We supply protective gear to forestry and grounds crews, who cut brush and run chainsaws for hours at a time.
We need a flip-up mesh face shield, worn on its own headband without a helmet, 100,000 a year.

1. The visor is at least 180 mm high and wraps back at least 95 mm along the cheeks. Lowered, it stands at least 45 mm in front of the forehead.
2. The mesh passes EN 1731 class S (43 g steel ball at 5.1 m/s). It has at least 15 openings per cm² and at least 60% open area as finished.
3. One gloved hand lifts the visor through at least 90° with no more than 10 N at its lower edge. It stays at any angle.
4. It fits heads of 540 to 610 mm girth, set while worn and gloved, in steps of 5 mm or less. A 70 N pull along either side of the band does not let it out.
5. Its depth on the head adjusts by at least 50 mm, measured over the crown. The rear can swing to sit under the skull.
6. Bands that touch the head are at least 10 mm wide. The brow is padded, and no metal touches the head.
7. It takes 30 N at the visor's lower edge against either end of travel, and a 50 N knock anywhere on the visor's front, chin included, without lasting damage.
8. The visor is replaced by hand, without tools or loose parts. A later visor that wraps further round must fit the same mount.
9. It weighs no more than 320 g and packs assembled in a carton of 320 x 260 x 310 mm inside.
10. It works in rain, sweat and sawdust, from 0 to 40 °C.

The maker is a plastics firm with injection presses, insert moulding, thermoforming, welding, die cutting, a toolroom and hand assembly. It buys fasteners, springs, turned and pressed metal, wire cloth, webbing, foam and rubber.

**Design reasoning**

**What the brief's numbers mean at the pivots and the nape**

The visor's lower front edge lies 172 mm ahead of the pivots and 166 mm below them, so its lever is √(172² + 166²) = 239 mm. A push of 30 N there puts 7.2 N·m on the stops. At the nape, 70 N in each side strap must be held by whatever sets the girth.

**Carrying the mesh in front of the face**

1. *A brow guard swings on the headband, and the visor locks to the guard.* A visor hinged straight to the band would leave the gap above the brow open, and changing it would disturb the pivots. The PP guard closes that gap with a half dome, 2.2 mm thick, on an upright rim of 95 mm radius.

2. *The mesh is 0.2 mm steel wire at 1.2 mm pitch.* Exactly 15 openings per cm² would mean a 2.6 mm pitch, which lets 2 mm splinters through. Mine has 69 per cm². Bare, (1/1.2)² = 69% is open. A 0.025 mm coat against rust narrows each opening to 0.95 mm and leaves (0.95/1.2)² = 63%. At 1.1 mm pitch the same coat would leave (0.85/1.1)² = 59.7%, just short of the 60% needed.

3. *The frame is moulded over the mesh.* Two clamped frames of 1.5 mm each would make 3.45 mm with the mesh. One PP frame of 2.6 mm buries 4 mm of mesh edge, with 0.9 mm of plastic inside it and 1.25 mm outside.

4. *The frame is moulded in its worn curve.* Moulded flat and bent to about 96 mm radius, it would carry 1.3/96 = 1.35% strain for life. That is about 19 MPa in PP of 1,400 MPa stiffness, and it would always pull at the locks. The carton has room for the curve.

5. *Quarter-turn locks hold the visor.* Thumbscrews would come off as loose parts. Each acetal lock stays in the rim, held by a TPU retainer inside. Its 15 x 7.5 mm head passes a level slot, 8 mm high and at least 16.5 mm long, then turns across it, where a nib clicks into a notch. The retainer is also the spring. One lock sits in front and one 78° round on each side. A rear pair waits for the wider visor.

**Staying at any angle**

6. *Rubber friction washers, not detents.* Detents hold only at their steps. A hard washer would hold at any angle, but at a clamp of about 125 N a 2 mm acetal one is squeezed by less than 0.001 mm, so the least wear frees it. EPDM 2 mm thick, squeezed 0.25 mm, keeps its grip as it wears. I estimate 1.9 N·m for both pivots against 0.16 N·m of weight.

7. *A keyed washer separates ear and knob.* If the ears dragged the M6 knobs round, one 100° lift would back one of them off by 100/360 x 1 mm = 0.28 mm, more than the whole squeeze. The acetal washer's two lugs pass through curved slots in the ear into the headband's boss, so it cannot turn.

8. *The same lugs are the end stops.* They are 26° wide in 126° slots, which gives 100° of lift. At 10 mm radius, four lugs share 7.2 N·m as 180 N each. That presses the ear with 180/(4 x 2.2) = 20 MPa. It bends a lug at the boss's face, 2.85 mm from the middle of the ear, with about 38 MPa.

**Gripping the head**

9. *A knob, a pinion and two racks set the girth.* Pegs in holes 5 mm apart would leave 1 mm between 4 mm holes, and nobody sets them gloved behind the head. A six-tooth pinion of module 2 draws both nylon straps at once. One turn changes the girth by 2 x 37.7 = 75 mm, and 20 clicks a turn make 3.8 mm steps.

10. *The ratchet locks, and only the knob frees it.* The 70 N pull puts 2 x 70 x 6 = 840 N·mm on the pinion. A plain two-way detent that held this would need 47 N at the rim of the 35.5 mm knob to turn it. Instead two acetal pawls stand as struts on steep teeth, leaning so that the pull seats them deeper. Each carries 840/(2 x 8.6) = 49 N and buckles at about 94 N. Turned back, the knob first moves 16° alone, and its two fingers press the pawls out of the teeth.

11. *The straps turn on hollow eyelets in the headband's arms,* so the rear swings 30° up and 60° down.

12. *The headband is one PP moulding, 1.5 mm thick with a raised bead.* It is narrower at the forehead than at the temples. Its crown strap is two halves with five holes each, hooked on the studs of a separate buckle. In the buckle the halves can overlap, which they cannot do in the mould.

13. *The pivot nuts lie in slots that open upward.* A wall of about 2 mm closes each slot toward the head.

**Pieces by process**

At 100,000 a year, moulds suit every plastic piece.
- PP: guard, frame, headband and crown buckle. The guard needs slides for rim, ears and holes. The headband's bosses and side holes open outward for its slides.
- PA6: nape straps and both kinds of knob. The pivot knob is moulded round its bolt's head and cored to even walls.
- Acetal: twist locks, keyed washers, eyelets, pinion and detent spring, which slide or flex. The pinion's gate is sunk in a pocket, clear of the face that runs on the cover.
- PC: ratchet case, cover and detent ring, which must stay stiff.
- TPU: lock retainers, stretched over the locks' barbs.
- Steel-rule die: EPDM washers and the folded foam sweatband.
- Bought: mesh blank, two M6 x 25 bolts, two M6 nuts, three 2.2 x 8 thread-forming screws and one M2.5 washer.

**Order of assembly**

1. Drop the nuts into the headband, thread the crown halves into the buckle and hook on the sweatband.
2. Put detent ring and spring on the pinion and lay them in the case. Add the knob, its washer and its screw.
3. Lay in both straps at equal extension, then fit the cover with two screws.
4. Snap the eyelets through the arms into the straps.
5. Stretch the rubber washers over the spigots of the bosses.
6. Lay the visor on the guard, push the locks through, snap on the retainers and turn the locks.
7. Spring the guard over the bosses, put in the keyed washers and screw in the knobs.

**Verdict on each need**

1. Cover: met. The visor is 200 mm high and 107 mm deep, and stands about 54 mm from the forehead.
2. Openings: met, 69 per cm². Open area: not yet shown on the finished mesh; 63% is the sum for a 0.025 mm coat. The coat has to be measured, since at 0.035 mm only (0.93/1.2)² = 60% would stay open. Impact: to be tested.
3. Lift: met, 100°. Force: to be tested, estimated at (1.9 + 0.16)/0.239 = 8.6 N. Hold at any angle: to be tested.
4. Girth: met, 529 to 625 mm in 3.8 mm steps. Holding 70 N: to be tested. Use with gloves: to be tested.
5. Crown: met, 57 mm. Rear swing: met.
6. Band width: met edge to edge, 26 mm at the narrowest part of the brow; single webs beside the side openings and the nape straps' slots are under 10 mm. Whether these count as bands has to be asked of the buyer; if they do, they must be widened. Padding: met. No metal on the head: met, since nuts and screws end behind plastic.
7. 30 N on the stops: to be tested when both sides share it, missed when one side takes it all. Then the ear's pressure doubles to 40 MPa and the lugs' stress to 76 MPa, too much for PP and acetal. Lugs and ear must be enlarged until either side alone bears the still larger 50 N x 166 mm = 8.3 N·m of a knock at the chin. The sizes have to be worked out and may call for a wider boss and knob, but the rubber must grip no harder than now, or the lift could pass 10 N. The chin border is in doubt at 30 N too, as it may yield from 28 N, and needs the strengthening that follows. 50 N knock: missed at the chin when the headband is held fast, to be tested on the rest of the front. I estimate that the border starts to yield between 28 and 47 N. On a head the band should tip first, at about 26 N. I wanted a light border that hides little of the view, but at the chin it must become at least 50/28 = 1.8 times as strong. Its section has to be worked out and will cost some weight or view.
8. Replacement: met, three quarter turns and nothing loose. The click force is to be tested. Wider visor: provided for by the rear locks, to be tested with that visor.
9. Mass: met as drawn, about 280 g, which leaves 40 g for the stronger border and larger stops. Carton: met, 287 x 228 x 272 mm with the band set to 570 mm.
10. Weather: to be tested.

One more trade-off lies in the tooling. The moulds of headband, nape straps and ratchet case shut off at under 2° in places and will wear there.

The model that follows doesn't yet have the stronger chin border or the larger stops. Both hold up its release, as does the buyer's answer on the webs, because moulds depend on them.

design.py (build123d, millimetres) builds the pieces and their assembly, and ends with product, the parts list, where each made piece names the folder of its shop programs. Its other words: bodies: what moves as one, the first standing still; joins: how the copies of a body hold; joints: a tree, each at 0 in the pose drawn; stops: copies that meet at the end of a range; loops: pins that close a linkage; couples: gears, screws, belts and cables; followers: pushed along until they touch; order: each copy with the way it comes from, and how far; show: about six seconds of the product at work; stands: false if it is held, hung or bolted down; mounted: what a wall, door or bench holds; limbs: a latch, tab or flap that bends as part of its piece; yearly: how many are made in a year; spec: the ratings, loads, sizes and flows of such a product; turn: leaves its place by turning. Part 1 of 2:

FILE: design.py
"""Flip-up mesh face shield: a framed mesh visor locked to a brow guard, which swings on a ratchet headband."""
from functools import cache
from math import acos, asin, cos, degrees, pi, radians, sin, sqrt, tan

from build123d import *


DRAFT = 0.6
SLOPE = tan(radians(DRAFT))
PLAY = 0.2
THROUGH = 150  # reach of a cut that goes right through

# Brow guard, about the middle of the pivot axis
AXIS_X = -74  # upright axis that guard and visor curve round
RIM_R, RIM_FOOT, RIM_TOP = 95, 17, 35
GUARD_WALL, EDGE_LAND = 2.2, 1
DOME_R, DOME_Z = 98.5, 6.5
EAR_R, EAR_ARC, EAR_FRONT, EAR_FILLET = 17, (195, 162), -22, 6
SHOULDER_X, SHOULDER_Z, EDGE_ANGLE = 19, 42, 37.5  # the sloping rear edge
PANEL_H, PANEL_EDGE = 0.5, [(-162, 24), (-134, 41), (-94, 46), (-40, 46)]
RIDGE_H = 1
RIDGES = [([(-111, 0), (-92, 50), (-46, 84), (14, 92)], [(-97, 0), (-82, 48), (-37, 82), (14, 90)]),
          ([(-76, 0), (-58, 49), (-28, 75), (14, 91)], [(-50, 0), (-40, 30), (-15, 55), (14, 70)])]  # front and rear edges in plan
LOCK_Z, SIDE_LOCK_ANGLE, REAR_LOCK_X, SPARE_HOLE_X = 24.5, 78, -31, -76
LOBE_D, LOBE_PITCH = 4.3, 3.8

# Visor: moulded in the curve in which it is worn
FRAME_R, FRAME_T = RIM_R + PLAY / 2, 2.6
VISOR_TOP, VISOR_H, VISOR_EDGE_X, VISOR_SPLAY = 34, 200, -65, 1
VISOR_FOOT = VISOR_TOP - VISOR_H
TOP_BAND, BORDER, CHIN_R, TOP_CORNER_R = 20, 11.5, 68, 3
LOCK_SLOT_W = 8
LOCK_SLOT_L = 16.5  # the room that a level lock head passes through
SIDE_SLOTS = [(-85.5, 31, LOCK_SLOT_W), (-117, 20.5, 6.5)]  # x, length, width
BORDER_HOLE, BORDER_HOLE_D = (-69, -76.5), 3.5
WIRE, WIRE_COAT, MESH_PITCH = 0.2, 0.025, 1.2  # openings of 1.0 before coating, between square wires that cross on their coats without crimp
MESH_T, MESH_GRIP, MESH_LIP = 2 * (WIRE + WIRE_COAT), 4, 0.9  # buried in the frame, behind a lip that strips off the core
MESH_R = FRAME_R + MESH_LIP + MESH_T / 2

# Twist lock and its retainer
LOCK_L, LOCK_W, LOCK_H, LOCK_WALL, LOCK_FILLET = 15, 7.5, 8, 1.7, 1
LOCK_TURNS = [70, 0, 0, 80, 100]
NECK_H = FRAME_T + PLAY
NIB_H, NIB_LAND, NIB_SLOPE = 0.5, 0.4, 30  # a ridge under the head clicks into a notch of the frame when the lock is shut
RETAINER_D, RETAINER_LIP, RETAINER_DISH, RETAINER_PRELOAD = 10, 1.4, 0.8, 0.3
STEM_D, GROOVE_D, GROOVE_L, BARB_D, BARB_L = 4, 2.6, 2, 4.2, 2.2
STEM_L = GUARD_WALL + LOCK_Z * SLOPE + RETAINER_DISH - RETAINER_PRELOAD  # the rim thickens with its draft

# Headband, about the middle of the pivot axis: moulded in the curves in which it is worn
BAND_TILT = 6
STRAP_T, BEAD_H, BEAD_W = 1.5, 0.5, 1.6
HEAD_HALF, CROWN_R, CROWN_BLEND, ARM_BLEND = 72, 90, 35, 15
BROW_X, BROW_TOP, BROW_FOOT, BROW_RISE = -117, 18, -12, 0.04  # its lower edge rises 1 in 25
BROW_FLAT, BROW_R, TEMPLE_ANGLE, TEMPLE_BLEND = 9, 42, 18.5, 25  # the band narrows toward the forehead
BROW_HALF = BROW_FLAT + BROW_R * tan(radians(45 - TEMPLE_ANGLE / 2))
TEMPLE_X = BROW_X + (HEAD_HALF - BROW_HALF) / tan(radians(TEMPLE_ANGLE))
PLATE_FRONT, PLATE_FOOT, PLATE_FILLET = -25, -21.5, 3.5
CROWN_X, CROWN_W, CROWN_TOP = 5, 32, 71.5
PLATE_BACK = [(CROWN_X + CROWN_W / 2, 29), (34, 19), (39, 3.5)]  # arcs, by three points each
ARM_BACK = [PLATE_BACK[-1], (60, -6.5), (72, -29)]
ARM_END = [(56, -39), (47, -45)]
ARM_FRONT = [(43, -35), (36, -25), (25, PLATE_FOOT)]
OPENING, OPENING_D = (12, 1), 27.5
PAD_FRONT, PAD_R, PAD_FILLET = -21, 18, 6  # the raised field round pivot and opening
ARM_HOLE, ARM_HOLE_D = (35.5, -9), 12.5
OVAL, OVAL_L, OVAL_W = (-35, 3.5), 16, 11
PEG_D, PEG_L, PEGS = 3.5, 3, [(-40.5, -7.5), (-17.5, -11.5)]
CLEAT_RUN, CLEAT_Z, CLEAT_W, CLEAT_TOE = 39.5, 4.5, 2.8, 2.2  # the sweatband hangs on two cleats, so far along the temples
CROWN_GAP, CROWN_STEP, CROWN_HOLES, CROWN_HOLE_D = 13.5, 4.5, 5, 4.2  # the step in degrees

# Crown buckle: the loops and studs of the crown halves as a piece of their own
BUCKLE_W, BUCKLE_L, RAIL_W, RAIL_H = CROWN_W + 2 * PLAY, 71, 2.4, 0.4
BUCKLE_R = CROWN_R + STRAP_T + BEAD_H + PLAY / 2  # underside of its bars
BAR_W, BAR_PITCH = 3, 5.5
SADDLE_L, SADDLE_FILLET = 52, 0.8  # the smooth floor that lies on the head
STUD_ANGLE, STUD_D, STUD_TOE, STUD_TOE_W, STUD_TOE_H = 12, 3.8, 0.9, 2.4, 1
STUD_Y = (CROWN_R + STRAP_T / 2) * sin(radians(STUD_ANGLE))
TOE_R = BUCKLE_R + STRAP_T  # underside of the toes: on the short settings one crown half lies on the other

# Sweatband: its fold is slit free round the curves
FOAM_T, FOLD_R, PAD_H, FLAP_H, FLAP_CORNER_R, SWEAT_RUN, SWEAT_HOLE_D = 2, 2.1, 28, 24, 12, CLEAT_RUN + 8, 3.2
TONGUE_W, TONGUE_L, TONGUE_R, TONGUE_Z, PAD_CORNER_R = 10, 19.5, (STRAP_T + BEAD_H) / 2, -11, 2.5  # two tongues hold the pad's ends

# Pivots
LIFT = 100
STOP_R, STOP_T, STOP_SPAN, STOP_L, STOP_CHAMFER = 10, 4, 26, 9, 0.8  # the keyed washer's two lugs run in slots of the ear and end in pockets of the boss
BOSS_D, BOSS_WALL, BOSS_HUB_D, POCKETS, POCKET_SPAN = 28, 1.8, 11.5, 8, STOP_SPAN + 2
SPIGOT_D, SPIGOT_FLATS, SPIGOT_H = 11, 9.4, 1.1  # holds the rubber washer, in line with the pockets
RUBBER_T, SQUEEZE, RUBBER_STRETCH, RUBBER_SPAN = 2, 0.25, 0.2, STOP_SPAN + 8  # rubber of Shore 50 A
WASHER_D, WASHER_T, SLEEVE_D = 30, 2, 9  # the ear turns on the keyed washer's sleeve
BOSS_END = RIM_R - GUARD_WALL - RUBBER_T + SQUEEZE
BOLT_D, BOLT_PITCH, BOLT_L, BOLT_HEAD_H, BOLT_HOLE_D = 6, 1, 25, 4, 6.4  # ISO 4017 M6 x 25
HEX, HEX_CHAMFER, NUT_H, NUT_SEAT, NUT_WALL = 10, 0.6, 5.2, 81.5, 1.6  # ISO 4032 M6, in a slot of the boss
KNOB_D, KNOB_BODY_D, KNOB_TAPER, KNOB_FILLET = 31, 28.5, 2.5, 1
KNOB_RECESS_D, KNOB_DOME_D, KNOB_HUB_D, KNOB_DIMPLE_D, KNOB_SPOKES, KNOB_SPOKE_T = 22, 20, 8.5, 5, 3, 1.6
KNOB_RIBS, KNOB_RIB_D = 15, 3
KNOB_H, KNOB_RIB_H, KNOB_FLANGE, KNOB_FLOOR, KNOB_DOME_H, KNOB_WALL, KNOB_CORE_D = 17, 14.5, 3, 7, 3.5, 2.2, 15.5
BOLT_SEAT = RIM_R + WASHER_T + KNOB_FLANGE

# Nape straps, about the centre of their curve, x along the knob's axis: moulded curved
NAPE_CENTRE, NAPE_TILT = (12.2, 0, -31.3), 25
NAPE_R, STRAP_W = 75, 27
INNER_R, OUTER_R = NAPE_R - PLAY / 2 - STRAP_T, NAPE_R + PLAY / 2  # hollow faces of the two straps
NAPE_SHIFT, NAPE_SKEW = 4.5, 2.5  # the left eye is stepped outward and the right one inward, so that the other strap's tip passes it
EYE_ANGLE, EYE_LEAD, EYE_RISE, EYE_D, EYE_RING_D, EYE_RING_H = 52, 4, 4, 34, 27, 0.8
EYE_PLAY, EYE_NECK, STEP_T, STEP_W = 0.3, 45.5, 2, 15  # the strap ends so many degrees from the pinion, in a step up to the eye
EYE_SEAT = STRAP_T + EYE_PLAY  # from the inside of the arm
ARM_R, ARM_EYE_D, ARM_EYE_LAND, ARM_EYE_DRAFT = 72.8, 28, 0.5, 0.4  # each arm ends in a flat round eye
ARM_ROOT, ARM_FLEX = 2, [-24, 20]  # where and how far the arms bend
SWIVEL = {"tilt": [-30, 30], "lean": [-15, 15], "turn": [-60, 30]}
EYELET_BORE, EYELET_HOLE_D = 14, 17
EYELET_D, EYELET_T, EYELET_EDGE, EYELET_BARB, EYELET_TIP = 23, 1, 0.4, 0.4, 1.6
EYELET_GRIP = EYE_SEAT + STRAP_T + PLAY / 2
TAKE_IN, LET_OUT = 20.5, 27.5  # each strap: the girth inside the sweatband goes from 570 down to 529 and up to 625
RACK_ANGLE = degrees((LET_OUT - TAKE_IN) / 2 / NAPE_R)  # from the pinion to the middle of a rack
TIP_LAND, TIP_R = 4.5, 8
MODULE, TEETH, PRESSURE_ANGLE, BACKLASH = 2, 6, 30, 0.7  # stub teeth
PITCH_R, PINION_R, ROOT_R, RACK_TIP, RACK_ROOT = MODULE * TEETH / 2, 7.8, 4.2, 4.5, 8.1
GATE_Y, GATE_POCKET_D, GATE_POCKET_H = 3.6, 2.2, 0.6  # the pinion's gate is sunk below the face that runs on the cover

# Ratchet
CASE_SPAN, CASE_H, CASE_BACK, CASE_BACK_R, CASE_WALL, CASE_FILLET = 26, 34, 86, 47, 1.6, 2
FLOOR_R, ROOF_R = INNER_R - PLAY, OUTER_R + STRAP_T + PLAY  # the straps' channel
COVER_R = FLOOR_R - CASE_WALL
SCREW_Z, SCREW_SEAT, LUG_D, LUG_T, LUG_FOOT = 20.2, 83, 5.6, 2, COVER_R + PLAY / 2
SCREW_D, SCREW_L, SCREW_HEAD_D, SCREW_HEAD_H, PILOT_D, CLEAR_D = 2.2, 8, 4.2, 1.8, 1.75, 2.5
COVER_PILOT_D = 1.9  # wider in polycarbonate than in the acetal pinion
HOOK_X, HOOK_Z, HOOK_D, HOOK_T, HOOK_W = 75.5, -23.5, 5, 1.2, 4
DIAL_D, DIAL_H, DIAL_SKIRT, DIAL_WALL, DIAL_FILLET = 35.5, 10, CASE_BACK + 1, 1.6, 1.5
DIAL_LOBES, LOBE_FILLET, SCALLOP_R, SCALLOP_DEPTH = 6, 3, 12, 2.5
JOURNAL_D, JOURNAL_BORE, FINGER_SPAN, WELL_D, AXLE_D, HUB_D = 24.4, 21.2, (-24, 27), 8.5, 3.2, 12.5
SQUARE, SQUARE_R, SQUARE_END, PIVOT_D, WELL_FLOOR = 7, 1, 90.5, 4.4, 92.5  # the pinion's shaft, on whose round end the knob turns
RELEASE = 16  # the knob turns back so many degrees, and lifts the pawls, before it drives the square
KNOB_WASHER_D, KNOB_WASHER_BORE, KNOB_WASHER_T, SHAFT_END = 6, 2.7, 0.5, WELL_FLOOR + PLAY / 2  # ISO 7089 M2.5
RING_D, RING_T, RING_FLOOR, RING_BORE, TAB_W, TAB_L, TAB_T, CASE_RIB = 30, 4.7, 1, 9.6, 6, 2, 3.5, 1.2
RING_SEAT = ROOF_R + RING_T
CLICKS, CLICK_R, CLICK_DEPTH, STEEP_FLANK = 20, 13.3, 0.7, 2.6  # 3.8 of girth a click; the locking flank in degrees
SPRING_D, SPRING_W, SPRING_T, SPRING_FILLET, SPRING_HOLE_D = 24.7, 10, 3.5, 1.2, 4.5
PAWL_X, PAWL_T, PAWL_ROOT, PAWL_TIP = 9.2, 1.2, -7.5, 9.9  # the outer face of a pawl, and its two ends along it
PRELOAD, PAWL_LIFT = 0.3, 6  # a pawl is drawn so far into the ring, and bends so many degrees
SPRING_SEAT = ROOF_R + RING_FLOOR + PLAY / 2

FOOT = (Align.CENTER, Align.CENTER, Align.MIN)
FROM_LEFT, FROM_RIGHT, FROM_BELOW = (Align.MIN, Align.CENTER), (Align.MAX, Align.CENTER), (Align.CENTER, Align.MIN)


def on_rim(angle):
    """A lock's seat on the guard's rim: z outward, x upright."""
    return Pos(AXIS_X, 0, LOCK_Z) * Rot(0, 0, angle) * Pos(-RIM_R, 0, 0) * Rot(0, -90, 0)


def on_eye(side):
    """The middle of an arm's eye, on its inside: z outward."""
    return Rot(0, 0, side * EYE_ANGLE) * Pos(ARM_R, side * EYE_LEAD, EYE_RISE) * Rot(0, 90, 0)


# Places on the guard and on the headband; the wearer's left is -y
LOCK_SEATS = [on_rim(0), on_rim(SIDE_LOCK_ANGLE), on_rim(-SIDE_LOCK_ANGLE), *(Pos(REAR_LOCK_X - AXIS_X, 0, 0) * on_rim(a) for a in (90, -90))]
PIVOTS = [Plane((0, 0, 0), x_dir=(0, 0, -1), z_dir=(0, side, 0)).location for side in (-1, 1)]
BOSSES = [Rot(0, LIFT / 2 - BAND_TILT, 0) * pivot for pivot in PIVOTS]  # x toward a stop lug
TEMPLE = Pos(BROW_X + BROW_R, BROW_FLAT) * Rot(0, 0, TEMPLE_ANGLE) * Pos(0, BROW_R)  # x along the inside of the right temple
CLEAT_X, CLEAT_ROOT, _ = (TEMPLE * Pos(CLEAT_RUN, 2 * FOLD_R)).position
CLEAT_Y = CLEAT_ROOT + FOAM_T + 2 * PLAY
CROWN = Pos(CROWN_X, 0, CROWN_TOP - CROWN_R)
CROWN_ROWS = [CROWN * Rot(side * (STUD_ANGLE + (k - 1) * CROWN_STEP), 0, 0) * Pos(0, 0, CROWN_R + STRAP_T / 2) for side in (-1, 1) for k in range(CROWN_HOLES)]
ARM_CURVE = Rot(0, -BAND_TILT, 0) * Pos(NAPE_CENTRE) * Rot(0, NAPE_TILT, 0)
STRAP_OFFSET = Pos(0, NAPE_SHIFT) * Rot(0, 0, -NAPE_SKEW)
EYES = [ARM_CURVE * on_eye(side) for side in (-1, 1)]

# Places in the product
SHIELD = Pos(0, 0, -VISOR_FOOT)
BAND = SHIELD * Rot(0, BAND_TILT, 0)
ARMS = BAND * ARM_CURVE
NAPE = ARMS * STRAP_OFFSET
DIAL = NAPE * Plane.YZ.location


def polar(radius, angle):
    return radius * cos(radians(angle)), radius * sin(radians(angle))


def sector(inner, outer, start, end):
    """A piece of a ring between two angles."""
    with BuildSketch() as ring:
        with BuildLine():
            arcs = [CenterArc((0, 0), r, start, end - start) for r in (inner, outer)]
            for tip in (0, 1):
                Line(arcs[0] @ tip, arcs[1] @ tip)
        make_face()
    return ring.sketch


def spigot(room=0):
    """The section of the boss's spigot, or a hole for it."""
    with BuildSketch() as section:
        Circle((SPIGOT_D + room) / 2)
        Rectangle(SPIGOT_FLATS + room, 2 * SPIGOT_D, mode=Mode.INTERSECT)
    return section.sketch


def nib(length):
    """The ridge under a lock's head, or the notch for it: along x, hanging from z = 0."""
    with BuildPart() as ridge:
        with BuildSketch(Plane.YZ):
            Trapezoid(NIB_LAND + 2 * NIB_H / tan(radians(NIB_SLOPE)), NIB_H, NIB_SLOPE, rotation=180, align=FROM_BELOW)
        extrude(amount=length / 2, both=True)
    return ridge.part


def stop_arcs(span, room=0):
    """The sections of the two stop lugs, or slots for them."""
    with BuildSketch() as arcs, PolarLocations(0, 2):
        add(sector(STOP_R - STOP_T / 2 - room, STOP_R + STOP_T / 2 + room, -span / 2, span / 2))
    return arcs.sketch


def hood(dome_r, rim_r, knee, slope=0):
    """A solid dome on an upright rim: round at the front, straight behind."""
    with BuildPart() as body:
        with BuildSketch(Plane.YZ.offset(AXIS_X)):
            with Locations((0, DOME_Z)):
                Circle(dome_r)
            with Locations((0, knee)):
                Rectangle(dome_r, dome_r, align=Align.MIN, mode=Mode.INTERSECT)
            Polygon((0, -THROUGH), (rim_r + THROUGH * slope, -THROUGH), (rim_r - knee * slope, knee), (0, knee), align=None)
        revolve(axis=Axis((AXIS_X, 0, 0), (0, 0, 1)), revolution_arc=180)
        extrude(body.faces().filter_by(Axis.X), amount=THROUGH, dir=(1, 0, 0))
    return body.part


def guard_room():
    return hood(DOME_R - GUARD_WALL, RIM_R - GUARD_WALL, RIM_TOP - GUARD_WALL, SLOPE)


def relief(plan, height):
    """A raised field on the dome, with upright edges."""
    with BuildPart() as field:
        with BuildSketch(Plane.XY.offset(RIM_TOP)):
            add(plan)
        extrude(amount=THROUGH)
        add(hood(DOME_R + height, RIM_R, RIM_FOOT), mode=Mode.INTERSECT)
    return field.part


def both_sides(half):
    """Points from one side of the head to the other."""
    return [(x, -y) for x, y in reversed(half) if y] + half


def make_brow_guard():
    fall, front = tan(radians(EDGE_ANGLE)), AXIS_X - THROUGH
    land_r = DOME_R - GUARD_WALL + EDGE_LAND
    with BuildSketch() as panel:
        with BuildLine():
            edge = Spline(both_sides(PANEL_EDGE))
            Line(edge @ 0, edge @ 1)
        make_face()
    with BuildSketch() as ridges:
        for edges in RIDGES:
            with BuildLine():
                first, second = [Spline(both_sides(points)) for points in edges]
                for tip in (0, 1):
                    Line(first @ tip, second @ tip)
            make_face()
    with BuildPart() as guard:
        add(hood(DOME_R, RIM_R, RIM_TOP))
        add(relief(panel.sketch, PANEL_H))
        add(relief(ridges.sketch, RIDGE_H))
        add(guard_room(), mode=Mode.SUBTRACT)
        # Side outline: rim, ear and sloping rear edge, which ends in a blunt land
        with BuildSketch(Plane.XZ) as side:
            with BuildLine():
                ear = CenterArc((0, 0), EAR_R, *EAR_ARC)
                Polyline(ear @ 1, (SHOULDER_X, SHOULDER_Z), (front, SHOULDER_Z + (SHOULDER_X - front) * fall), (front, RIM_FOOT), (EAR_FRONT, RIM_FOOT), ear @ 0)
            make_face()
            fillet(side.vertices().filter_by(lambda v: v.Y > 0 and v.X >= EAR_FRONT), EAR_FILLET)
        extrude(amount=THROUGH, both=True, mode=Mode.INTERSECT)
        with BuildSketch(), Locations((SHOULDER_X + (SHOULDER_Z - DOME_Z) / fall, 0)):
            Ellipse(land_r / fall, land_r)
        extrude(amount=THROUGH, mode=Mode.SUBTRACT)
        # Pivot holes, stop slots, three-lobed holes and the plain holes of the front three locks
        with BuildSketch(Plane.XZ):
            Circle((SLEEVE_D + 1.5 * PLAY) / 2)
            add(stop_arcs(STOP_SPAN + LIFT, 2 * PLAY), rotation=-90)
            with Locations((SPARE_HOLE_X, LOCK_Z), (REAR_LOCK_X - LOBE_PITCH, LOCK_Z)), GridLocations(LOBE_PITCH, 0, 3, 1):
                Circle(LOBE_D / 2)
        extrude(amount=THROUGH, both=True, mode=Mode.SUBTRACT)
        with Locations(LOCK_SEATS[:3]):
            Hole(LOBE_D / 2, 2 * GUARD_WALL)
    return guard.part


def visor_plan(radius):
    """The visor's curve, filled; its ends run straight on, a little splayed."""
    x, y = polar(radius, 90 + VISOR_SPLAY)
    wide = y - (AXIS_X + x) * tan(radians(VISOR_SPLAY))
    with BuildSketch() as plan:
        with BuildLine():
            bow = ThreePointArc((AXIS_X + x, y), (AXIS_X - radius, 0), (AXIS_X + x, -y))
            Polyline(bow @ 1, (0, -wide), (0, wide), bow @ 0)
        make_face()
    return plan.sketch


def visor_sheet(radius, thickness, inset, top):
    """A layer of the visor's wall, inset from its outline."""
    with BuildPart() as sheet:
        with BuildSketch():
            add(visor_plan(radius + thickness))
            add(visor_plan(radius), mode=Mode.SUBTRACT)
        extrude(amount=VISOR_H, both=True)
        with BuildSketch(Plane.XZ) as side:
            with Locations((VISOR_EDGE_X - inset, top)):
                Rectangle(THROUGH, top - VISOR_FOOT - inset, align=Align.MAX)
            fillet(side.vertices().sort_by_distance((0, VISOR_FOOT))[0], CHIN_R - inset)
            if not inset:
                fillet(side.vertices().sort_by_distance((0, top))[0], TOP_CORNER_R)
        extrude(amount=THROUGH, both=True, mode=Mode.INTERSECT)
    return sheet.part


def visor_window():
    return visor_sheet(FRAME_R - FRAME_T / 2, 2 * FRAME_T, BORDER, VISOR_TOP - TOP_BAND)


def mesh_blank():
    """The room that the mesh takes."""
    return visor_sheet(FRAME_R + MESH_LIP, MESH_T, BORDER - MESH_GRIP, VISOR_TOP - TOP_BAND + MESH_GRIP)

def make_visor_frame():
    with BuildPart() as frame:
        add(visor_sheet(FRAME_R, FRAME_T, 0, VISOR_TOP))
        add(visor_window(), mode=Mode.SUBTRACT)
        add(mesh_blank(), mode=Mode.SUBTRACT)  # the plastic between the buried wires is left out
        with BuildSketch(Plane.XZ):
            for x, length, width in SIDE_SLOTS:
                with Locations((x, LOCK_Z)):
                    SlotOverall(length, width)
            with Locations(BORDER_HOLE):
                Circle(BORDER_HOLE_D / 2)
        extrude(amount=THROUGH, both=True, mode=Mode.SUBTRACT)
        with BuildSketch(*LOCK_SEATS[:3]):
            SlotOverall(LOCK_SLOT_L, LOCK_SLOT_W, rotation=90)
        extrude(amount=2 * FRAME_T, both=True, mode=Mode.SUBTRACT)
        with Locations(LOCK_SEATS[:3]), Locations((0, 0, NECK_H - PLAY / 2)):
            add(nib(LOCK_L), mode=Mode.SUBTRACT)
    return frame.part

def make_mesh():
    """Woven steel wire cloth, bought as a cut blank: upright wires inside, level ones outside."""
    top, foot = VISOR_TOP - TOP_BAND + MESH_GRIP, VISOR_FOOT + BORDER - MESH_GRIP + WIRE
    chin_x, chin_z = VISOR_EDGE_X - CHIN_R - AXIS_X, VISOR_FOOT + CHIN_R
    chin_r, count = chin_z - foot, int(MESH_R * pi / 2 / MESH_PITCH)
    wires = []
    for k in range(-count, count + 1):
        angle = 180 + degrees(k * MESH_PITCH / MESH_R)
        end = chin_z - sqrt(chin_r**2 - max(polar(MESH_R, angle)[0] - chin_x, 0) ** 2)
        with BuildPart() as warp, Locations(Pos(AXIS_X, 0, end) * Rot(0, 0, angle) * Pos(MESH_R - WIRE_COAT - WIRE / 2, 0, 0)):
            Box(WIRE, WIRE, top - end, align=FOOT)
        wires += warp.solids()
    for k in range(1, int((top - foot) / MESH_PITCH) + 1):
        z = top - k * MESH_PITCH
        end = degrees(acos((chin_x + sqrt(chin_r**2 - max(chin_z - z, 0) ** 2)) / MESH_R))
        with BuildPart() as weft:
            with BuildSketch(Pos(AXIS_X, 0, z - WIRE / 2)):
                add(sector(MESH_R + WIRE_COAT, MESH_R + WIRE_COAT + WIRE, end, 360 - end))
            extrude(amount=WIRE)
        wires += weft.solids()
    return Compound(wires)


def make_twist_lock():
    """A cored oblong head, a neck for the visor and a barbed stem; z = 0 is the outside of the guard's rim."""
    stem, groove, barb, ledge = STEM_D / 2, GROOVE_D / 2, BARB_D / 2, -STEM_L - GROOVE_L
    with BuildPart() as lock:
        with BuildSketch(Plane.XY.offset(NECK_H)):
            SlotOverall(LOCK_L, LOCK_W)
        extrude(amount=LOCK_H)
        fillet(lock.edges().group_by(Axis.Z)[-1], LOCK_FILLET)
        with Locations((0, 0, NECK_H)):
            add(nib(LOCK_L - 2 * NIB_LAND))
        with BuildSketch(Plane.XZ):
            Polygon((0, NECK_H), (0, ledge - BARB_L), (groove - PLAY, ledge - BARB_L), (barb, ledge - 2 * PLAY), (barb, ledge), (groove, ledge),
                    (groove, -STEM_L), (stem, -STEM_L), (stem, 0), (LOCK_W / 2, 0), (LOCK_W / 2 - PLAY / 2, NECK_H), align=None)
        revolve(axis=Axis.Z)
        with BuildSketch(Plane.XY.offset(NECK_H + LOCK_H)):
            SlotOverall(LOCK_L - 2 * LOCK_WALL, LOCK_W - 2 * LOCK_WALL)
        extrude(amount=LOCK_WALL - LOCK_H, taper=DRAFT, mode=Mode.SUBTRACT)
        with BuildSketch(Plane.XY.offset(NECK_H + LOCK_WALL)):
            Circle(LOCK_W / 2 - LOCK_WALL - PLAY)
        extrude(amount=-NECK_H, taper=DRAFT, mode=Mode.SUBTRACT)
    return lock.part


def make_lock_retainer():
    """Shore 95 A: stretches over the lock's barb. Only its lip bears on the rim, so it is the spring that draws the lock into its notch."""
    with BuildPart() as retainer:
        Cylinder(RETAINER_D / 2, GROOVE_L + RETAINER_DISH, align=FOOT)
        with Locations((0, 0, GROOVE_L + RETAINER_DISH)):
            CounterBoreHole(GROOVE_D / 2, RETAINER_D / 2 - RETAINER_LIP, RETAINER_DISH)
    return retainer.part


def side_edges(room, axis):
    """The last edge along that axis of each flat side."""
    flats = room.faces().filter_by(GeomType.PLANE).sort_by(Axis.Y)
    return [side.edges().sort_by(axis)[-1] for side in (flats[0], flats[-1])]


def side_y(x):
    """The inside of the band at that x."""
    return HEAD_HALF - max(TEMPLE_X - x, 0) * tan(radians(TEMPLE_ANGLE))


def brow_plan(grow):
    """The room inside brow, temples and flat sides, grown outward."""
    half = [(BROW_X, BROW_HALF), (TEMPLE_X, HEAD_HALF), (THROUGH, HEAD_HALF)]
    with BuildSketch() as plan:
        Polygon(*both_sides(half)[::-1], align=None)
        fillet(plan.vertices().group_by(Axis.X)[0], BROW_R)
        fillet(plan.vertices().group_by(Axis.X)[-2], TEMPLE_BLEND)
        offset(amount=grow, kind=Kind.INTERSECTION)
    return plan.sketch


def nape_plan(grow):
    """The room between the arms' flat ends and the ratchet cover, grown outward."""
    back, front = [(on_eye(1) * Pos(0, y)).position for y in (-EYE_D / 2, THROUGH / 2)]
    with BuildSketch() as plan:
        with BuildLine():
            bow = ThreePointArc((back.X, -back.Y), (COVER_R, 0), (back.X, back.Y))
            Polyline(bow @ 1, (front.X, front.Y), (-2 * THROUGH, front.Y), (-2 * THROUGH, -front.Y), (front.X, -front.Y), bow @ 0)
        make_face()
        offset(amount=grow, kind=Kind.INTERSECTION)
    return plan.sketch


@cache
def head_room(grow):
    """The room inside the headband, grown outward: temples, crown and nape blend into two flat sides."""
    with BuildPart() as crown:
        with BuildSketch(Plane.XY.offset(BROW_TOP / 2)), Locations((CROWN_X - CROWN_W / 2 - BEAD_W, 0)):
            Rectangle(THROUGH, 2 * (HEAD_HALF + grow - BROW_TOP / 2 * SLOPE), align=FROM_LEFT)
        extrude(amount=THROUGH, taper=DRAFT)
        with BuildSketch(CROWN * Plane.YZ.location):
            Circle(CROWN_R + grow)
        extrude(amount=2 * THROUGH, both=True, mode=Mode.INTERSECT)
        fillet(side_edges(crown, Axis.Z), CROWN_BLEND + grow)
    with BuildPart() as room:
        with BuildSketch(Plane.XY.offset(-THROUGH)):
            add(brow_plan(grow + THROUGH * SLOPE))
        extrude(amount=THROUGH + BROW_TOP + PLATE_FILLET / 2, taper=DRAFT)
        with BuildSketch(ARM_CURVE):
            add(nape_plan(grow))
        extrude(amount=2 * THROUGH, both=True, mode=Mode.INTERSECT)
        fillet(side_edges(room, Axis.X), ARM_BLEND + grow)
        add(crown.part)
    return room.part


def band_outline():
    """The headband from the side."""
    crown_front, front = CROWN_X - CROWN_W / 2, BROW_X - STRAP_T - 2 * BEAD_W
    corners = [(PLATE_FRONT, PLATE_FOOT), (PLATE_FRONT, BROW_FOOT), (crown_front, BROW_TOP), PLATE_BACK[0], ARM_BACK[0]]
    with BuildSketch() as outline:
        with BuildLine():
            Polyline(ARM_FRONT[-1], *corners[:2], (front, BROW_FOOT + BROW_RISE * (PLATE_FRONT - front)), (front, BROW_TOP), corners[2],
                     (crown_front, CROWN_R), (crown_front + CROWN_W, CROWN_R), PLATE_BACK[0])
            for arc in (PLATE_BACK, ARM_BACK, ARM_FRONT):
                ThreePointArc(*arc)
            Polyline(ARM_BACK[-1], *ARM_END, ARM_FRONT[0])
        make_face()
        fillet([outline.vertices().sort_by_distance(corner)[0] for corner in corners], PLATE_FILLET)
    return outline.sketch


def pivot_boss():
    """A ribbed stand-off between the headband and the guard's ear."""
    height = BOSS_END - HEAD_HALF - STRAP_T
    with BuildPart() as boss:
        with BuildSketch(Plane.XY.offset(BOSS_END)):
            Circle(BOSS_D / 2)
        extrude(amount=-height, taper=-DRAFT)
        with BuildSketch(Plane.XY.offset(BOSS_END)), PolarLocations(0, POCKETS):
            add(sector(BOSS_HUB_D / 2, BOSS_D / 2 - BOSS_WALL, -POCKET_SPAN / 2, POCKET_SPAN / 2))
        extrude(amount=-height, taper=DRAFT, mode=Mode.SUBTRACT)
        with BuildSketch(Plane.XY.offset(BOSS_END)):
            add(spigot())
        extrude(amount=SPIGOT_H)
    return boss.part


def nut_plan(flats):
    """A slot that opens upward, along -x, from a V for a hexagon's corner."""
    side, wide = flats * tan(radians(30)), flats / 2 + THROUGH * SLOPE
    with BuildSketch() as plan:
        Polygon((side, 0), (side / 2, flats / 2), (-THROUGH, wide), (-THROUGH, -wide), (side / 2, -flats / 2), align=None)
    return plan.sketch


def nut_slot(flats, start, end):
    """That slot between two distances along the pivot's axis, with draft."""
    with BuildPart() as slot:
        with BuildSketch(Plane.ZY.offset(-HEX)), Locations((start, 0)):
            Rectangle(end - start, BOSS_D, align=FROM_LEFT)
        extrude(amount=THROUGH, taper=-DRAFT)
        with BuildSketch():
            add(nut_plan(flats))
        extrude(amount=THROUGH, mode=Mode.INTERSECT)
    return slot.part


def band_moulding():
    """The headband, about the middle of the pivot axis."""
    root, tip, face = side_y(CLEAT_X) + STRAP_T / 2, CLEAT_Y + STRAP_T, HEAD_HALF + STRAP_T + BEAD_H + PLAY / 2
    foot, seat, lobe = CLEAT_Z - CLEAT_W / 2, CLEAT_Z + CLEAT_W / 2, (EYES[0] * Pos(0, 0, STRAP_T / 2)).position
    with BuildSketch() as pad:
        with Locations(OPENING):
            Circle(PAD_R)
            Rectangle(OPENING[0] - PAD_FRONT, 2 * PAD_R, align=FROM_RIGHT)
        fillet(pad.vertices().group_by(Axis.X)[0], PAD_FILLET)
    with BuildPart() as field:  # all of the outside but the bead round the edge, the raised field and a rib over each cleat
        with BuildSketch(Plane.XZ):
            add(band_outline())
            offset(amount=-BEAD_W)
            add(pad.sketch, mode=Mode.SUBTRACT)
            with Locations((CLEAT_X, CLEAT_Z)):
                Rectangle(CLEAT_W, BROW_TOP, align=FROM_BELOW, mode=Mode.SUBTRACT)
        extrude(amount=THROUGH, both=True)
        with Locations(EYES):
            Cylinder(EYE_D / 2 + STRAP_T, EYE_D)
        add(head_room(STRAP_T), mode=Mode.SUBTRACT)
    with BuildPart() as housing:
        with BuildSketch(Plane.XY.offset(NUT_SEAT + NUT_WALL)):
            Circle((BOSS_D - BOSS_WALL) / 2)
            add(nut_plan(HEX + 2 * NUT_WALL), mode=Mode.INTERSECT)
        extrude(amount=HEAD_HALF + STRAP_T / 2 - NUT_SEAT - NUT_WALL, taper=-DRAFT)
    with BuildPart() as band:
        with BuildSketch(Plane.XZ) as outline:
            add(band_outline())
            with Locations((lobe.X, lobe.Z)):
                Ellipse(ARM_EYE_D / 2 * sin(radians(EYE_ANGLE)), ARM_EYE_D / 2, rotation=BAND_TILT - NAPE_TILT)
            fillet(outline.vertices().sort_by_distance(ARM_BACK[-1])[:2], STRAP_T)
            with Locations(OPENING):
                Circle(OPENING_D / 2, mode=Mode.SUBTRACT)
            Circle(WASHER_D / 2)
            with Locations(ARM_HOLE):
                Circle(ARM_HOLE_D / 2, mode=Mode.SUBTRACT)
            with Locations(OVAL):
                SlotOverall(OVAL_L, OVAL_W, rotation=90, mode=Mode.SUBTRACT)
        extrude(amount=THROUGH, both=True)
        add(head_room(STRAP_T + BEAD_H), mode=Mode.INTERSECT)
        add(head_room(0), mode=Mode.SUBTRACT)
        add(field.part, mode=Mode.SUBTRACT)
        # Pivot bosses: each takes its nut from above, and is closed toward the head
        with Locations(BOSSES):
            add(pivot_boss())
        with Locations(PIVOTS):
            add(housing.part)
            add(nut_slot(HEX, NUT_SEAT - NUT_H - PLAY / 2, NUT_SEAT), mode=Mode.SUBTRACT)
            add(nut_slot(HEX - NUT_WALL, face, NUT_SEAT - NUT_WALL), mode=Mode.SUBTRACT)
        with BuildSketch(*(pivot * Pos(0, 0, NUT_SEAT) for pivot in PIVOTS)):
            Circle(BOLT_HOLE_D / 2)
        extrude(amount=BOLT_L, taper=-DRAFT, mode=Mode.SUBTRACT)
        # Pegs and cleats
        with BuildSketch(*(Plane((x, side * (side_y(x) + STRAP_T / 2), z), z_dir=(0, side, 0)) for x, z in PEGS for side in (-1, 1))):
            Circle(PEG_D / 2)
        extrude(amount=PEG_L, taper=DRAFT)
        with BuildSketch(Plane.YZ.offset(CLEAT_X)):
            Polygon((root, foot), (tip, foot + PLAY), (tip, seat + CLEAT_TOE), (CLEAT_Y, seat + CLEAT_TOE), (CLEAT_Y, seat), (root, seat), align=None)
            mirror(about=Plane.YZ)
        extrude(amount=CLEAT_W / 2, both=True)
        # The holes of the nape joints are square to the arm behind, where the strap pulls; in front they open out beyond a land
        for side, eye in zip((-1, 1), EYES):
            for z in (0, STRAP_T):
                with BuildSketch(eye * Pos(0, side * ARM_EYE_DRAFT * z, ARM_EYE_LAND + z)):
                    Circle(EYELET_HOLE_D / 2 + ARM_EYE_DRAFT * z)
            loft(ruled=True, mode=Mode.SUBTRACT)
        with Locations(EYES):
            Hole(EYELET_HOLE_D / 2, ARM_EYE_LAND)
        # The crown halves: their rows of holes and the gap between their ends
        with Locations(CROWN_ROWS):
            Hole(CROWN_HOLE_D / 2, STRAP_T)
        with Locations(CROWN):
            Box(2 * CROWN_W, CROWN_GAP, THROUGH, align=FOOT, mode=Mode.SUBTRACT)
    return band.part


def make_headband():
    """About the centre of the arms' curve."""
    with BuildPart() as band, Locations(ARM_CURVE.inverse()):
        add(band_moulding())
    return band.part


def crown_layer(plan, inner, outer):
    """A plan, cut from a layer round the crown."""
    with BuildPart() as layer:
        with BuildSketch(Plane.XY.offset(CROWN_R - BUCKLE_L / 6)):
            add(plan)
        extrude(amount=BUCKLE_L / 4, taper=DRAFT)
        with BuildSketch(Plane.YZ):
            add(sector(inner, outer, 0, 180))
        extrude(amount=CROWN_W, both=True, mode=Mode.INTERSECT)
    return layer.part


def stud_toes(room=0):
    """The toes of the two studs, which point to the middle, or the windows under them."""
    with BuildSketch() as toes, PolarLocations(STUD_Y, 2, 90):
        Rectangle(STUD_D / 2 + STUD_TOE + room, STUD_TOE_W + room, align=FROM_RIGHT)
    return toes.sketch


def make_crown_buckle():
    """A saddle, about the centre of the crown's curve. Each crown half runs under two bars and hooks on a stud; its end is the tab that lifts it off."""
    top, under, rail = BUCKLE_R + STRAP_T, CROWN_R - STRAP_T, (BUCKLE_W + RAIL_W) / 2
    with BuildSketch() as saddle:
        RectangleRounded(2 * rail + RAIL_W, SADDLE_L, RAIL_W / 2)
    with BuildSketch() as rails, GridLocations(2 * rail, 0, 2, 1):
        SlotCenterToCenter(BUCKLE_L, RAIL_W, rotation=90)
    with BuildSketch() as bars, GridLocations(0, BUCKLE_L - BAR_W - BAR_PITCH, 1, 2), GridLocations(0, BAR_PITCH, 1, 2):
        Rectangle(2 * rail, BAR_W)
    with BuildSketch() as studs, GridLocations(0, 2 * STUD_Y, 1, 2):
        Circle(STUD_D / 2)
    with BuildPart() as buckle:
        add(crown_layer(saddle.sketch, under, CROWN_R))
        fillet(buckle.faces().sort_by_distance((0, 0, under))[0].edges(), SADDLE_FILLET)
        add(crown_layer(stud_toes(STUD_TOE), under - PLAY, top), mode=Mode.SUBTRACT)
        add(crown_layer(rails.sketch, CROWN_R, top + RAIL_H))
        add(crown_layer(bars.sketch, BUCKLE_R, top))
        add(crown_layer(studs.sketch, under, TOE_R + STUD_TOE_H))
        add(crown_layer(stud_toes(), TOE_R, TOE_R + STUD_TOE_H))
    return buckle.part


def brow_layer(grow, height, corner_r):
    """One thickness of foam round the right half of the brow, so far outside the head room."""
    with BuildPart() as layer:
        with BuildSketch():
            add(brow_plan(grow + FOAM_T))
            add(brow_plan(grow), mode=Mode.SUBTRACT)
            split(bisect_by=Plane.ZX)
        extrude(amount=THROUGH, both=True)
        with BuildSketch(TEMPLE * Plane.XZ.location) as side:
            with Locations((SWEAT_RUN, BROW_TOP)):
                Rectangle(THROUGH, height, align=Align.MAX)
            fillet(side.vertices().sort_by_distance((THROUGH, -height))[0], corner_r)
            fillet(side.vertices().sort_by_distance((THROUGH, BROW_TOP + height))[0], corner_r - 1)
        extrude(amount=THROUGH, both=True, mode=Mode.INTERSECT)
    return layer.part


def make_sweatband():
    """A pad inside the brow band. Two tongues pass under the band and a flap over it; all hook on the cleats."""
    with BuildPart() as sweatband:
        add(brow_layer(2 * FOLD_R, FLAP_H, FLAP_CORNER_R))
        with BuildSketch(TEMPLE * Plane.YZ.offset(CLEAT_RUN).location), Locations((TONGUE_R, TONGUE_Z)):
            add(sector(TONGUE_R, TONGUE_R + FOAM_T, 180, 360))
            with GridLocations(2 * TONGUE_R + FOAM_T, 0, 2, 1):
                Rectangle(FOAM_T, TONGUE_L, align=FROM_BELOW)
        extrude(amount=TONGUE_W / 2, both=True)
        with BuildSketch(TEMPLE * Plane.XZ.location), Locations((CLEAT_RUN, CLEAT_Z)):
            Circle(SWEAT_HOLE_D / 2)
        extrude(amount=TONGUE_W, both=True, mode=Mode.SUBTRACT)
        add(brow_layer(-FOAM_T, PAD_H, PAD_CORNER_R))
        with BuildSketch(Plane.XZ), Locations((BROW_X - FOLD_R, BROW_TOP)):
            add(sector(FOLD_R, FOLD_R + FOAM_T, 0, 180))
        extrude(amount=FOAM_T / 2 - BROW_FLAT)
        mirror(about=Plane.XZ)
    return sweatband.part


def hexagon(height):
    """A nut or a bolt's head, with chamfered corners."""
    with BuildPart() as block:
        Cylinder(HEX / 2 + HEX_CHAMFER + PLAY, height, align=FOOT)
        chamfer(block.edges().filter_by(GeomType.CIRCLE), HEX_CHAMFER)
        with BuildSketch():
            RegularPolygon(HEX / 2, 6, major_radius=False)
        extrude(amount=height, mode=Mode.INTERSECT)
    return block.part


def make_pivot_bolt():
    with BuildPart() as bolt:
        add(hexagon(BOLT_HEAD_H))
        with Locations((0, 0, -BOLT_L)):
            Cylinder(BOLT_D / 2, BOLT_L, align=FOOT)
        chamfer(bolt.edges().sort_by(Axis.Z)[0], HEX_CHAMFER)
    return bolt.part


def make_pivot_nut():
    with BuildPart() as nut:
        add(hexagon(NUT_H))
        Hole(BOLT_D / 2)
    return nut.part


def make_friction_washer():
    with BuildPart() as washer:
        with BuildSketch():
            Circle(WASHER_D / 2)
            add(spigot(-RUBBER_STRETCH), mode=Mode.SUBTRACT)
            add(stop_arcs(RUBBER_SPAN, 2 * PLAY), mode=Mode.SUBTRACT)
        extrude(amount=RUBBER_T)
    return washer.part


def make_keyed_washer():
    """Keyed to the boss by its two stop lugs: it keeps the ear's turning from the knob."""
    with BuildPart() as washer:
        with BuildSketch():
            add(stop_arcs(STOP_SPAN))
        extrude(amount=-STOP_L, taper=DRAFT)
        chamfer(washer.edges().group_by(Axis.Z)[0], STOP_CHAMFER)
        Cylinder(WASHER_D / 2, WASHER_T, align=FOOT)
        with BuildSketch():
            Circle(SLEEVE_D / 2)
        extrude(amount=-GUARD_WALL, taper=DRAFT)
        Hole(BOLT_HOLE_D / 2)
    return washer.part

def make_pivot_knob():
    """Moulded round the head of its bolt."""
    dome_r = (KNOB_DOME_D**2 / 4 + KNOB_DOME_H**2) / (2 * KNOB_DOME_H)
    with BuildPart() as knob:
        with BuildSketch():
            Circle(KNOB_BODY_D / 2)
        extrude(amount=KNOB_H, taper=KNOB_TAPER)
        with BuildSketch(Plane.XY.offset(KNOB_H)):
            Circle(KNOB_RECESS_D / 2)
        extrude(amount=KNOB_FLOOR - KNOB_H, taper=DRAFT, mode=Mode.SUBTRACT)
        fillet(knob.edges().group_by(Axis.Z)[-1], KNOB_FILLET)
        with BuildSketch():
            Circle(KNOB_D / 2)
        extrude(amount=KNOB_FLANGE, taper=DRAFT)
        with BuildSketch(), PolarLocations((KNOB_D - KNOB_RIB_D) / 2 - PLAY, KNOB_RIBS):
            Circle(KNOB_RIB_D / 2)
        extrude(amount=KNOB_RIB_H, taper=KNOB_TAPER / 2)
        # In the recess: a dome, and a dimpled hub on three spokes
        with BuildSketch(Plane.XZ):
            with Locations((0, KNOB_FLOOR + KNOB_DOME_H - dome_r)):
                Circle(dome_r)
            with Locations((0, KNOB_FLOOR)):
                Rectangle(dome_r, dome_r, align=Align.MIN, mode=Mode.INTERSECT)
        revolve(axis=Axis.Z)
        with BuildSketch(Plane.XY.offset(KNOB_FLOOR)):
            Circle(KNOB_HUB_D / 2)
        extrude(amount=KNOB_RIB_H - KNOB_FLOOR, taper=DRAFT)
        with BuildSketch(Plane.XY.offset(KNOB_FLOOR)), PolarLocations(0, KNOB_SPOKES):
            Rectangle(KNOB_RECESS_D / 2 + KNOB_FILLET, KNOB_SPOKE_T, align=FROM_LEFT)
        extrude(amount=KNOB_RIB_H - KNOB_FILLET - KNOB_FLOOR, taper=DRAFT)
        with BuildSketch(Plane.XY.offset(KNOB_RIB_H)):
            Circle(KNOB_DIMPLE_D / 2)
        extrude(amount=KNOB_FLOOR + KNOB_WALL - KNOB_RIB_H, taper=DRAFT, mode=Mode.SUBTRACT)
        with BuildSketch():
            Circle(KNOB_RECESS_D / 2 + KNOB_FILLET / 2)
            Circle(KNOB_CORE_D / 2, mode=Mode.SUBTRACT)
        extrude(amount=KNOB_FLOOR - KNOB_WALL, taper=DRAFT, mode=Mode.SUBTRACT)
        with Locations((0, 0, KNOB_FLANGE)):
            add(make_pivot_bolt(), mode=Mode.SUBTRACT)
    return knob.part


def strap_eye(side):
    """An arm's eye as the strap sees it."""
    return STRAP_OFFSET.inverse() * on_eye(side)


def nape_strap(side, radius):
    """A curved strap with a flat eye on that side; the left one has its rack above the pinion, the right one below."""
    middle, pitch = radius + STRAP_T / 2, pi * MODULE
    eye, rim, ring, web, top = strap_eye(side), EYE_D / 2, EYE_RING_D / 2, EYE_SEAT + STRAP_T, EYE_SEAT + STRAP_T + EYE_RING_H
    tip = -side * degrees((LET_OUT + PINION_R + TIP_LAND) / middle)
    tooth = pitch / 2 - BACKLASH + 2 * (RACK_ROOT - PITCH_R) * tan(radians(PRESSURE_ANGLE))
    runs = [(k - 0.5) * pitch for k in range(-round(LET_OUT / pitch), round(TAKE_IN / pitch) + 2)]

    def across(run):
        """Where a point so far from the pinion toward the eye lies, seen square to the rack."""
        return side * middle * sin(run / middle + radians(RACK_ANGLE))

    with BuildPart() as step:  # the eye's rim, carried on to the strap
        with BuildSketch(eye * Pos(0, 0, top)):
            Circle(rim)
            Circle(rim - STEP_T, mode=Mode.SUBTRACT)
            with Locations((EYE_RISE, -side * rim)):
                Rectangle(STEP_W, EYE_D, mode=Mode.INTERSECT)
        extrude(amount=-2 * top)
        Cylinder(radius, 2 * EYE_D, rotation=(0, 0, 180), mode=Mode.SUBTRACT)
    with BuildPart() as strap:
        with BuildSketch():
            add(sector(radius, radius + STRAP_T, *sorted((tip, side * EYE_NECK))))
        extrude(amount=STRAP_W / 2, both=True)
        fillet(strap.edges().sort_by(SortBy.LENGTH)[:4], TIP_R)
        # The eye is a shallow dish, let into the strap's end; its seat falls away from the hole, so that the joint can rock
        split(bisect_by=Plane(eye).offset(top), keep=Keep.BOTTOM)
        with Locations(eye):
            Cylinder(rim - STEP_T, EYE_D, mode=Mode.SUBTRACT)
        add(step.part)
        with BuildSketch(eye * Plane.XZ.location):
            Polygon((EYELET_HOLE_D / 2, EYE_SEAT), (ring, EYE_SEAT + EYE_PLAY), (rim, web), (rim, top),
                    (ring + EYE_RING_H, top), (ring - EYE_RING_H, web), (EYELET_HOLE_D / 2, web), align=None)
        revolve(axis=eye.z_axis)
        with BuildSketch(Rot(0, 0, -side * RACK_ANGLE) * Plane.YZ.location):
            SlotOverall(2 * abs(across(TAKE_IN + PINION_R + 2 * PLAY)), 2 * RACK_ROOT)
            with Locations([(across(run), -side * (RACK_ROOT + RACK_TIP) / 2) for run in runs]):
                Trapezoid(tooth, RACK_ROOT - RACK_TIP, 90 - PRESSURE_ANGLE, rotation=90 - 90 * side, mode=Mode.SUBTRACT)
        extrude(amount=THROUGH, mode=Mode.SUBTRACT)
    return strap.part


def make_left_nape_strap():
    return nape_strap(-1, OUTER_R)


def make_right_nape_strap():
    return nape_strap(1, INNER_R)


def make_swivel_eyelet():
    """A hollow stud on a thin, smooth flange, whose seat falls away a little. The arm, whose inside is z = 0, turns on it, and the ridge round its end snaps through the strap's eye. The closed tube carries the band's pull."""
    bore, shank, barb, flange = EYELET_BORE / 2, (EYELET_HOLE_D - PLAY) / 2, EYELET_HOLE_D / 2 + EYELET_BARB, EYELET_D / 2
    foot, tip = -PLAY - EYELET_T, EYELET_GRIP + EYELET_TIP
    with BuildPart() as eyelet:
        with BuildSketch(Plane.XZ):
            Polygon((bore + EYELET_EDGE, foot), (flange - EYELET_EDGE, foot), (flange, foot + EYELET_EDGE), (flange, -2 * PLAY), (shank, -PLAY), (shank, EYELET_GRIP),
                    (barb, EYELET_GRIP), (barb, EYELET_GRIP + PLAY), (shank, tip), (bore + PLAY / 2, tip), (bore, foot + EYELET_EDGE), align=None)
        revolve(axis=Axis.Z)
    return eyelet.part


def case_block(inset):
    """All that the case's round back and its top and bottom walls enclose."""
    with BuildPart() as block:
        with Locations((CASE_BACK - CASE_BACK_R, 0)):
            Cylinder(CASE_BACK_R - inset, 2 * CASE_H, rotation=(0, 0, 180))
        with BuildSketch(Plane.YZ.offset(FLOOR_R / 2)):
            Rectangle(THROUGH, CASE_H - 2 * inset + FLOOR_R * SLOPE)
        extrude(amount=THROUGH, taper=DRAFT, mode=Mode.INTERSECT)
        fillet(block.edges().filter_by(GeomType.LINE, reverse=True), CASE_FILLET - inset)
    return block.part


def make_ratchet_case():
    with BuildPart() as room:
        add(case_block(CASE_WALL))
        # Bearing hub, and two ribs with slots for the detent ring's tabs
        with BuildSketch(Plane.YZ.offset(RING_SEAT)):
            Circle(JOURNAL_D / 2 + PLAY + CASE_WALL)
        extrude(amount=RING_T, taper=-DRAFT, mode=Mode.SUBTRACT)
        with BuildSketch(Plane.YZ.offset(ROOF_R)), GridLocations(RING_D + 2 * PLAY + CASE_RIB, 0, 2, 1):
            Rectangle(CASE_RIB, CASE_H)
        extrude(amount=2 * RING_T, taper=-DRAFT, mode=Mode.SUBTRACT)
        with BuildSketch(Plane.YZ.offset(ROOF_R)):
            Rectangle(RING_D + 2 * TAB_L, TAB_W + PLAY)
        extrude(amount=TAB_T + PLAY, taper=DRAFT)
    with BuildPart() as case:
        with BuildSketch():
            add(sector(FLOOR_R, DIAL_SKIRT, -CASE_SPAN, CASE_SPAN))
        extrude(amount=CASE_H, both=True)
        add(case_block(0), mode=Mode.INTERSECT)
        with BuildSketch(Plane.YZ.offset(SCREW_SEAT - LUG_T)):
            SlotCenterToCenter(2 * SCREW_Z, LUG_D, rotation=90)
        extrude(amount=LUG_T, taper=DRAFT)
        add(room.part, mode=Mode.SUBTRACT)
        with BuildSketch(Plane.YZ.offset(ROOF_R)):
            Circle(JOURNAL_D / 2 + 1.5 * PLAY)
            with GridLocations(0, 2 * SCREW_Z, 1, 2):
                Circle(CLEAR_D / 2)
        extrude(amount=DIAL_SKIRT - ROOF_R, taper=DRAFT, mode=Mode.SUBTRACT)
    return case.part


def make_ratchet_cover():
    """The curved floor that lies on the neck; its two flanges guide the straps and keep the detent ring in."""
    guide, wall, crest = STRAP_W / 2 + PLAY, CASE_H / 2 - CASE_WALL - PLAY, ROOF_R - PLAY / 2
    with BuildPart() as cover:
        with BuildSketch(Plane.XZ.rotated((0, 0, -CASE_SPAN))):
            Polygon((COVER_R, 0), (FLOOR_R, 0), (FLOOR_R, guide), (crest, guide + PLAY / 2), (crest, wall - PLAY), (FLOOR_R, wall),
                    (FLOOR_R, CASE_H / 2 - PLAY / 2), (COVER_R, CASE_H / 2), align=None)
            mirror(about=Plane.XZ)
        revolve(axis=Axis.Z, revolution_arc=2 * CASE_SPAN)
        # Screw bosses on two tabs, and the pinion's axle
        with BuildSketch(Plane.YZ.offset(LUG_FOOT)):
            Rectangle(LUG_D - 4 * PLAY, 2 * SCREW_Z)
        extrude(amount=FLOOR_R - PLAY / 2 - LUG_FOOT)
        with BuildSketch(Plane.YZ.offset(LUG_FOOT)), GridLocations(0, 2 * SCREW_Z, 1, 2):
            Circle(LUG_D / 2)
        extrude(amount=SCREW_SEAT - LUG_T - LUG_FOOT, taper=DRAFT)
        with BuildSketch(Plane.YZ.offset(FLOOR_R - PLAY)):
            Circle(AXLE_D / 2)
        extrude(amount=ROOF_R - FLOOR_R, taper=DRAFT)
        # Hook for a neck pad
        with BuildSketch(Plane.XZ), Locations((HOOK_X, HOOK_Z)):
            add(sector(HOOK_D / 2 - HOOK_T, HOOK_D / 2, 90, 270))
        extrude(amount=HOOK_W / 2, both=True)
        with Locations(Plane.YZ.offset(SCREW_SEAT)), GridLocations(0, 2 * SCREW_Z, 1, 2):
            Hole(COVER_PILOT_D / 2, SCREW_SEAT - FLOOR_R)
    return cover.part


def make_pinion():
    """Involute teeth under a square shaft for spring and knob; z runs from the centre of the straps' curve."""
    base_r, foot, shoulder = PITCH_R * cos(radians(PRESSURE_ANGLE)), FLOOR_R + PLAY / 2, ROOF_R - PLAY / 2

    def roll(radius):
        return tan(acos(base_r / radius)) - acos(base_r / radius)

    half = pi / 2 / TEETH + roll(PITCH_R)
    with BuildSketch() as tooth:
        with BuildLine():
            left, right = [ThreePointArc(*(polar(r, side * degrees(half - roll(r))) for r in (base_r, (base_r + PINION_R) / 2, PINION_R))) for side in (1, -1)]
            Line(left @ 1, right @ 1)
            Polyline(left @ 0, (0, (left @ 0).Y), (0, (right @ 0).Y), right @ 0)
        make_face()
    with BuildPart() as pinion:
        with BuildSketch(Plane.XY.offset(foot)):
            Circle(ROOT_R)
            with PolarLocations(0, TEETH, 90):
                add(tooth.sketch)
        extrude(amount=shoulder - foot)
        with BuildSketch(Plane.XY.offset(shoulder)):
            RectangleRounded(SQUARE, SQUARE, SQUARE_R)
        extrude(amount=SQUARE_END - PLAY - shoulder, taper=DRAFT)
        with BuildSketch(Plane.XY.offset(SHAFT_END)):
            Circle(PIVOT_D / 2)
        extrude(amount=SQUARE_END - PLAY - SHAFT_END, taper=-DRAFT)
        # The bore runs on the cover's axle; the pilot hole takes the knob's screw
        with BuildSketch(Plane.XY.offset(foot)):
            Circle((AXLE_D + 1.5 * PLAY) / 2)
        extrude(amount=RING_SEAT - foot, taper=DRAFT, mode=Mode.SUBTRACT)
        with Locations((0, 0, SHAFT_END)):
            Hole(PILOT_D / 2, SCREW_L + 1)
        with Locations((0, GATE_Y, foot)):
            Hole(GATE_POCKET_D / 2, GATE_POCKET_H)
    return pinion.part


def lobed_grip(inset):
    """The ratchet knob's grip, solid."""
    with BuildPart() as grip:
        for z in (0, DIAL_H - inset):
            with BuildSketch(Plane.XY.offset(DIAL_SKIRT + z)) as outline:
                Circle(DIAL_D / 2 - inset - 2 * z * SLOPE)
                with PolarLocations(DIAL_D / 2 + SCALLOP_R - SCALLOP_DEPTH, DIAL_LOBES):
                    Circle(SCALLOP_R + inset + 2 * z * SLOPE, mode=Mode.SUBTRACT)
                fillet(outline.vertices(), LOBE_FILLET - inset)
        loft(ruled=True)
    return grip.part
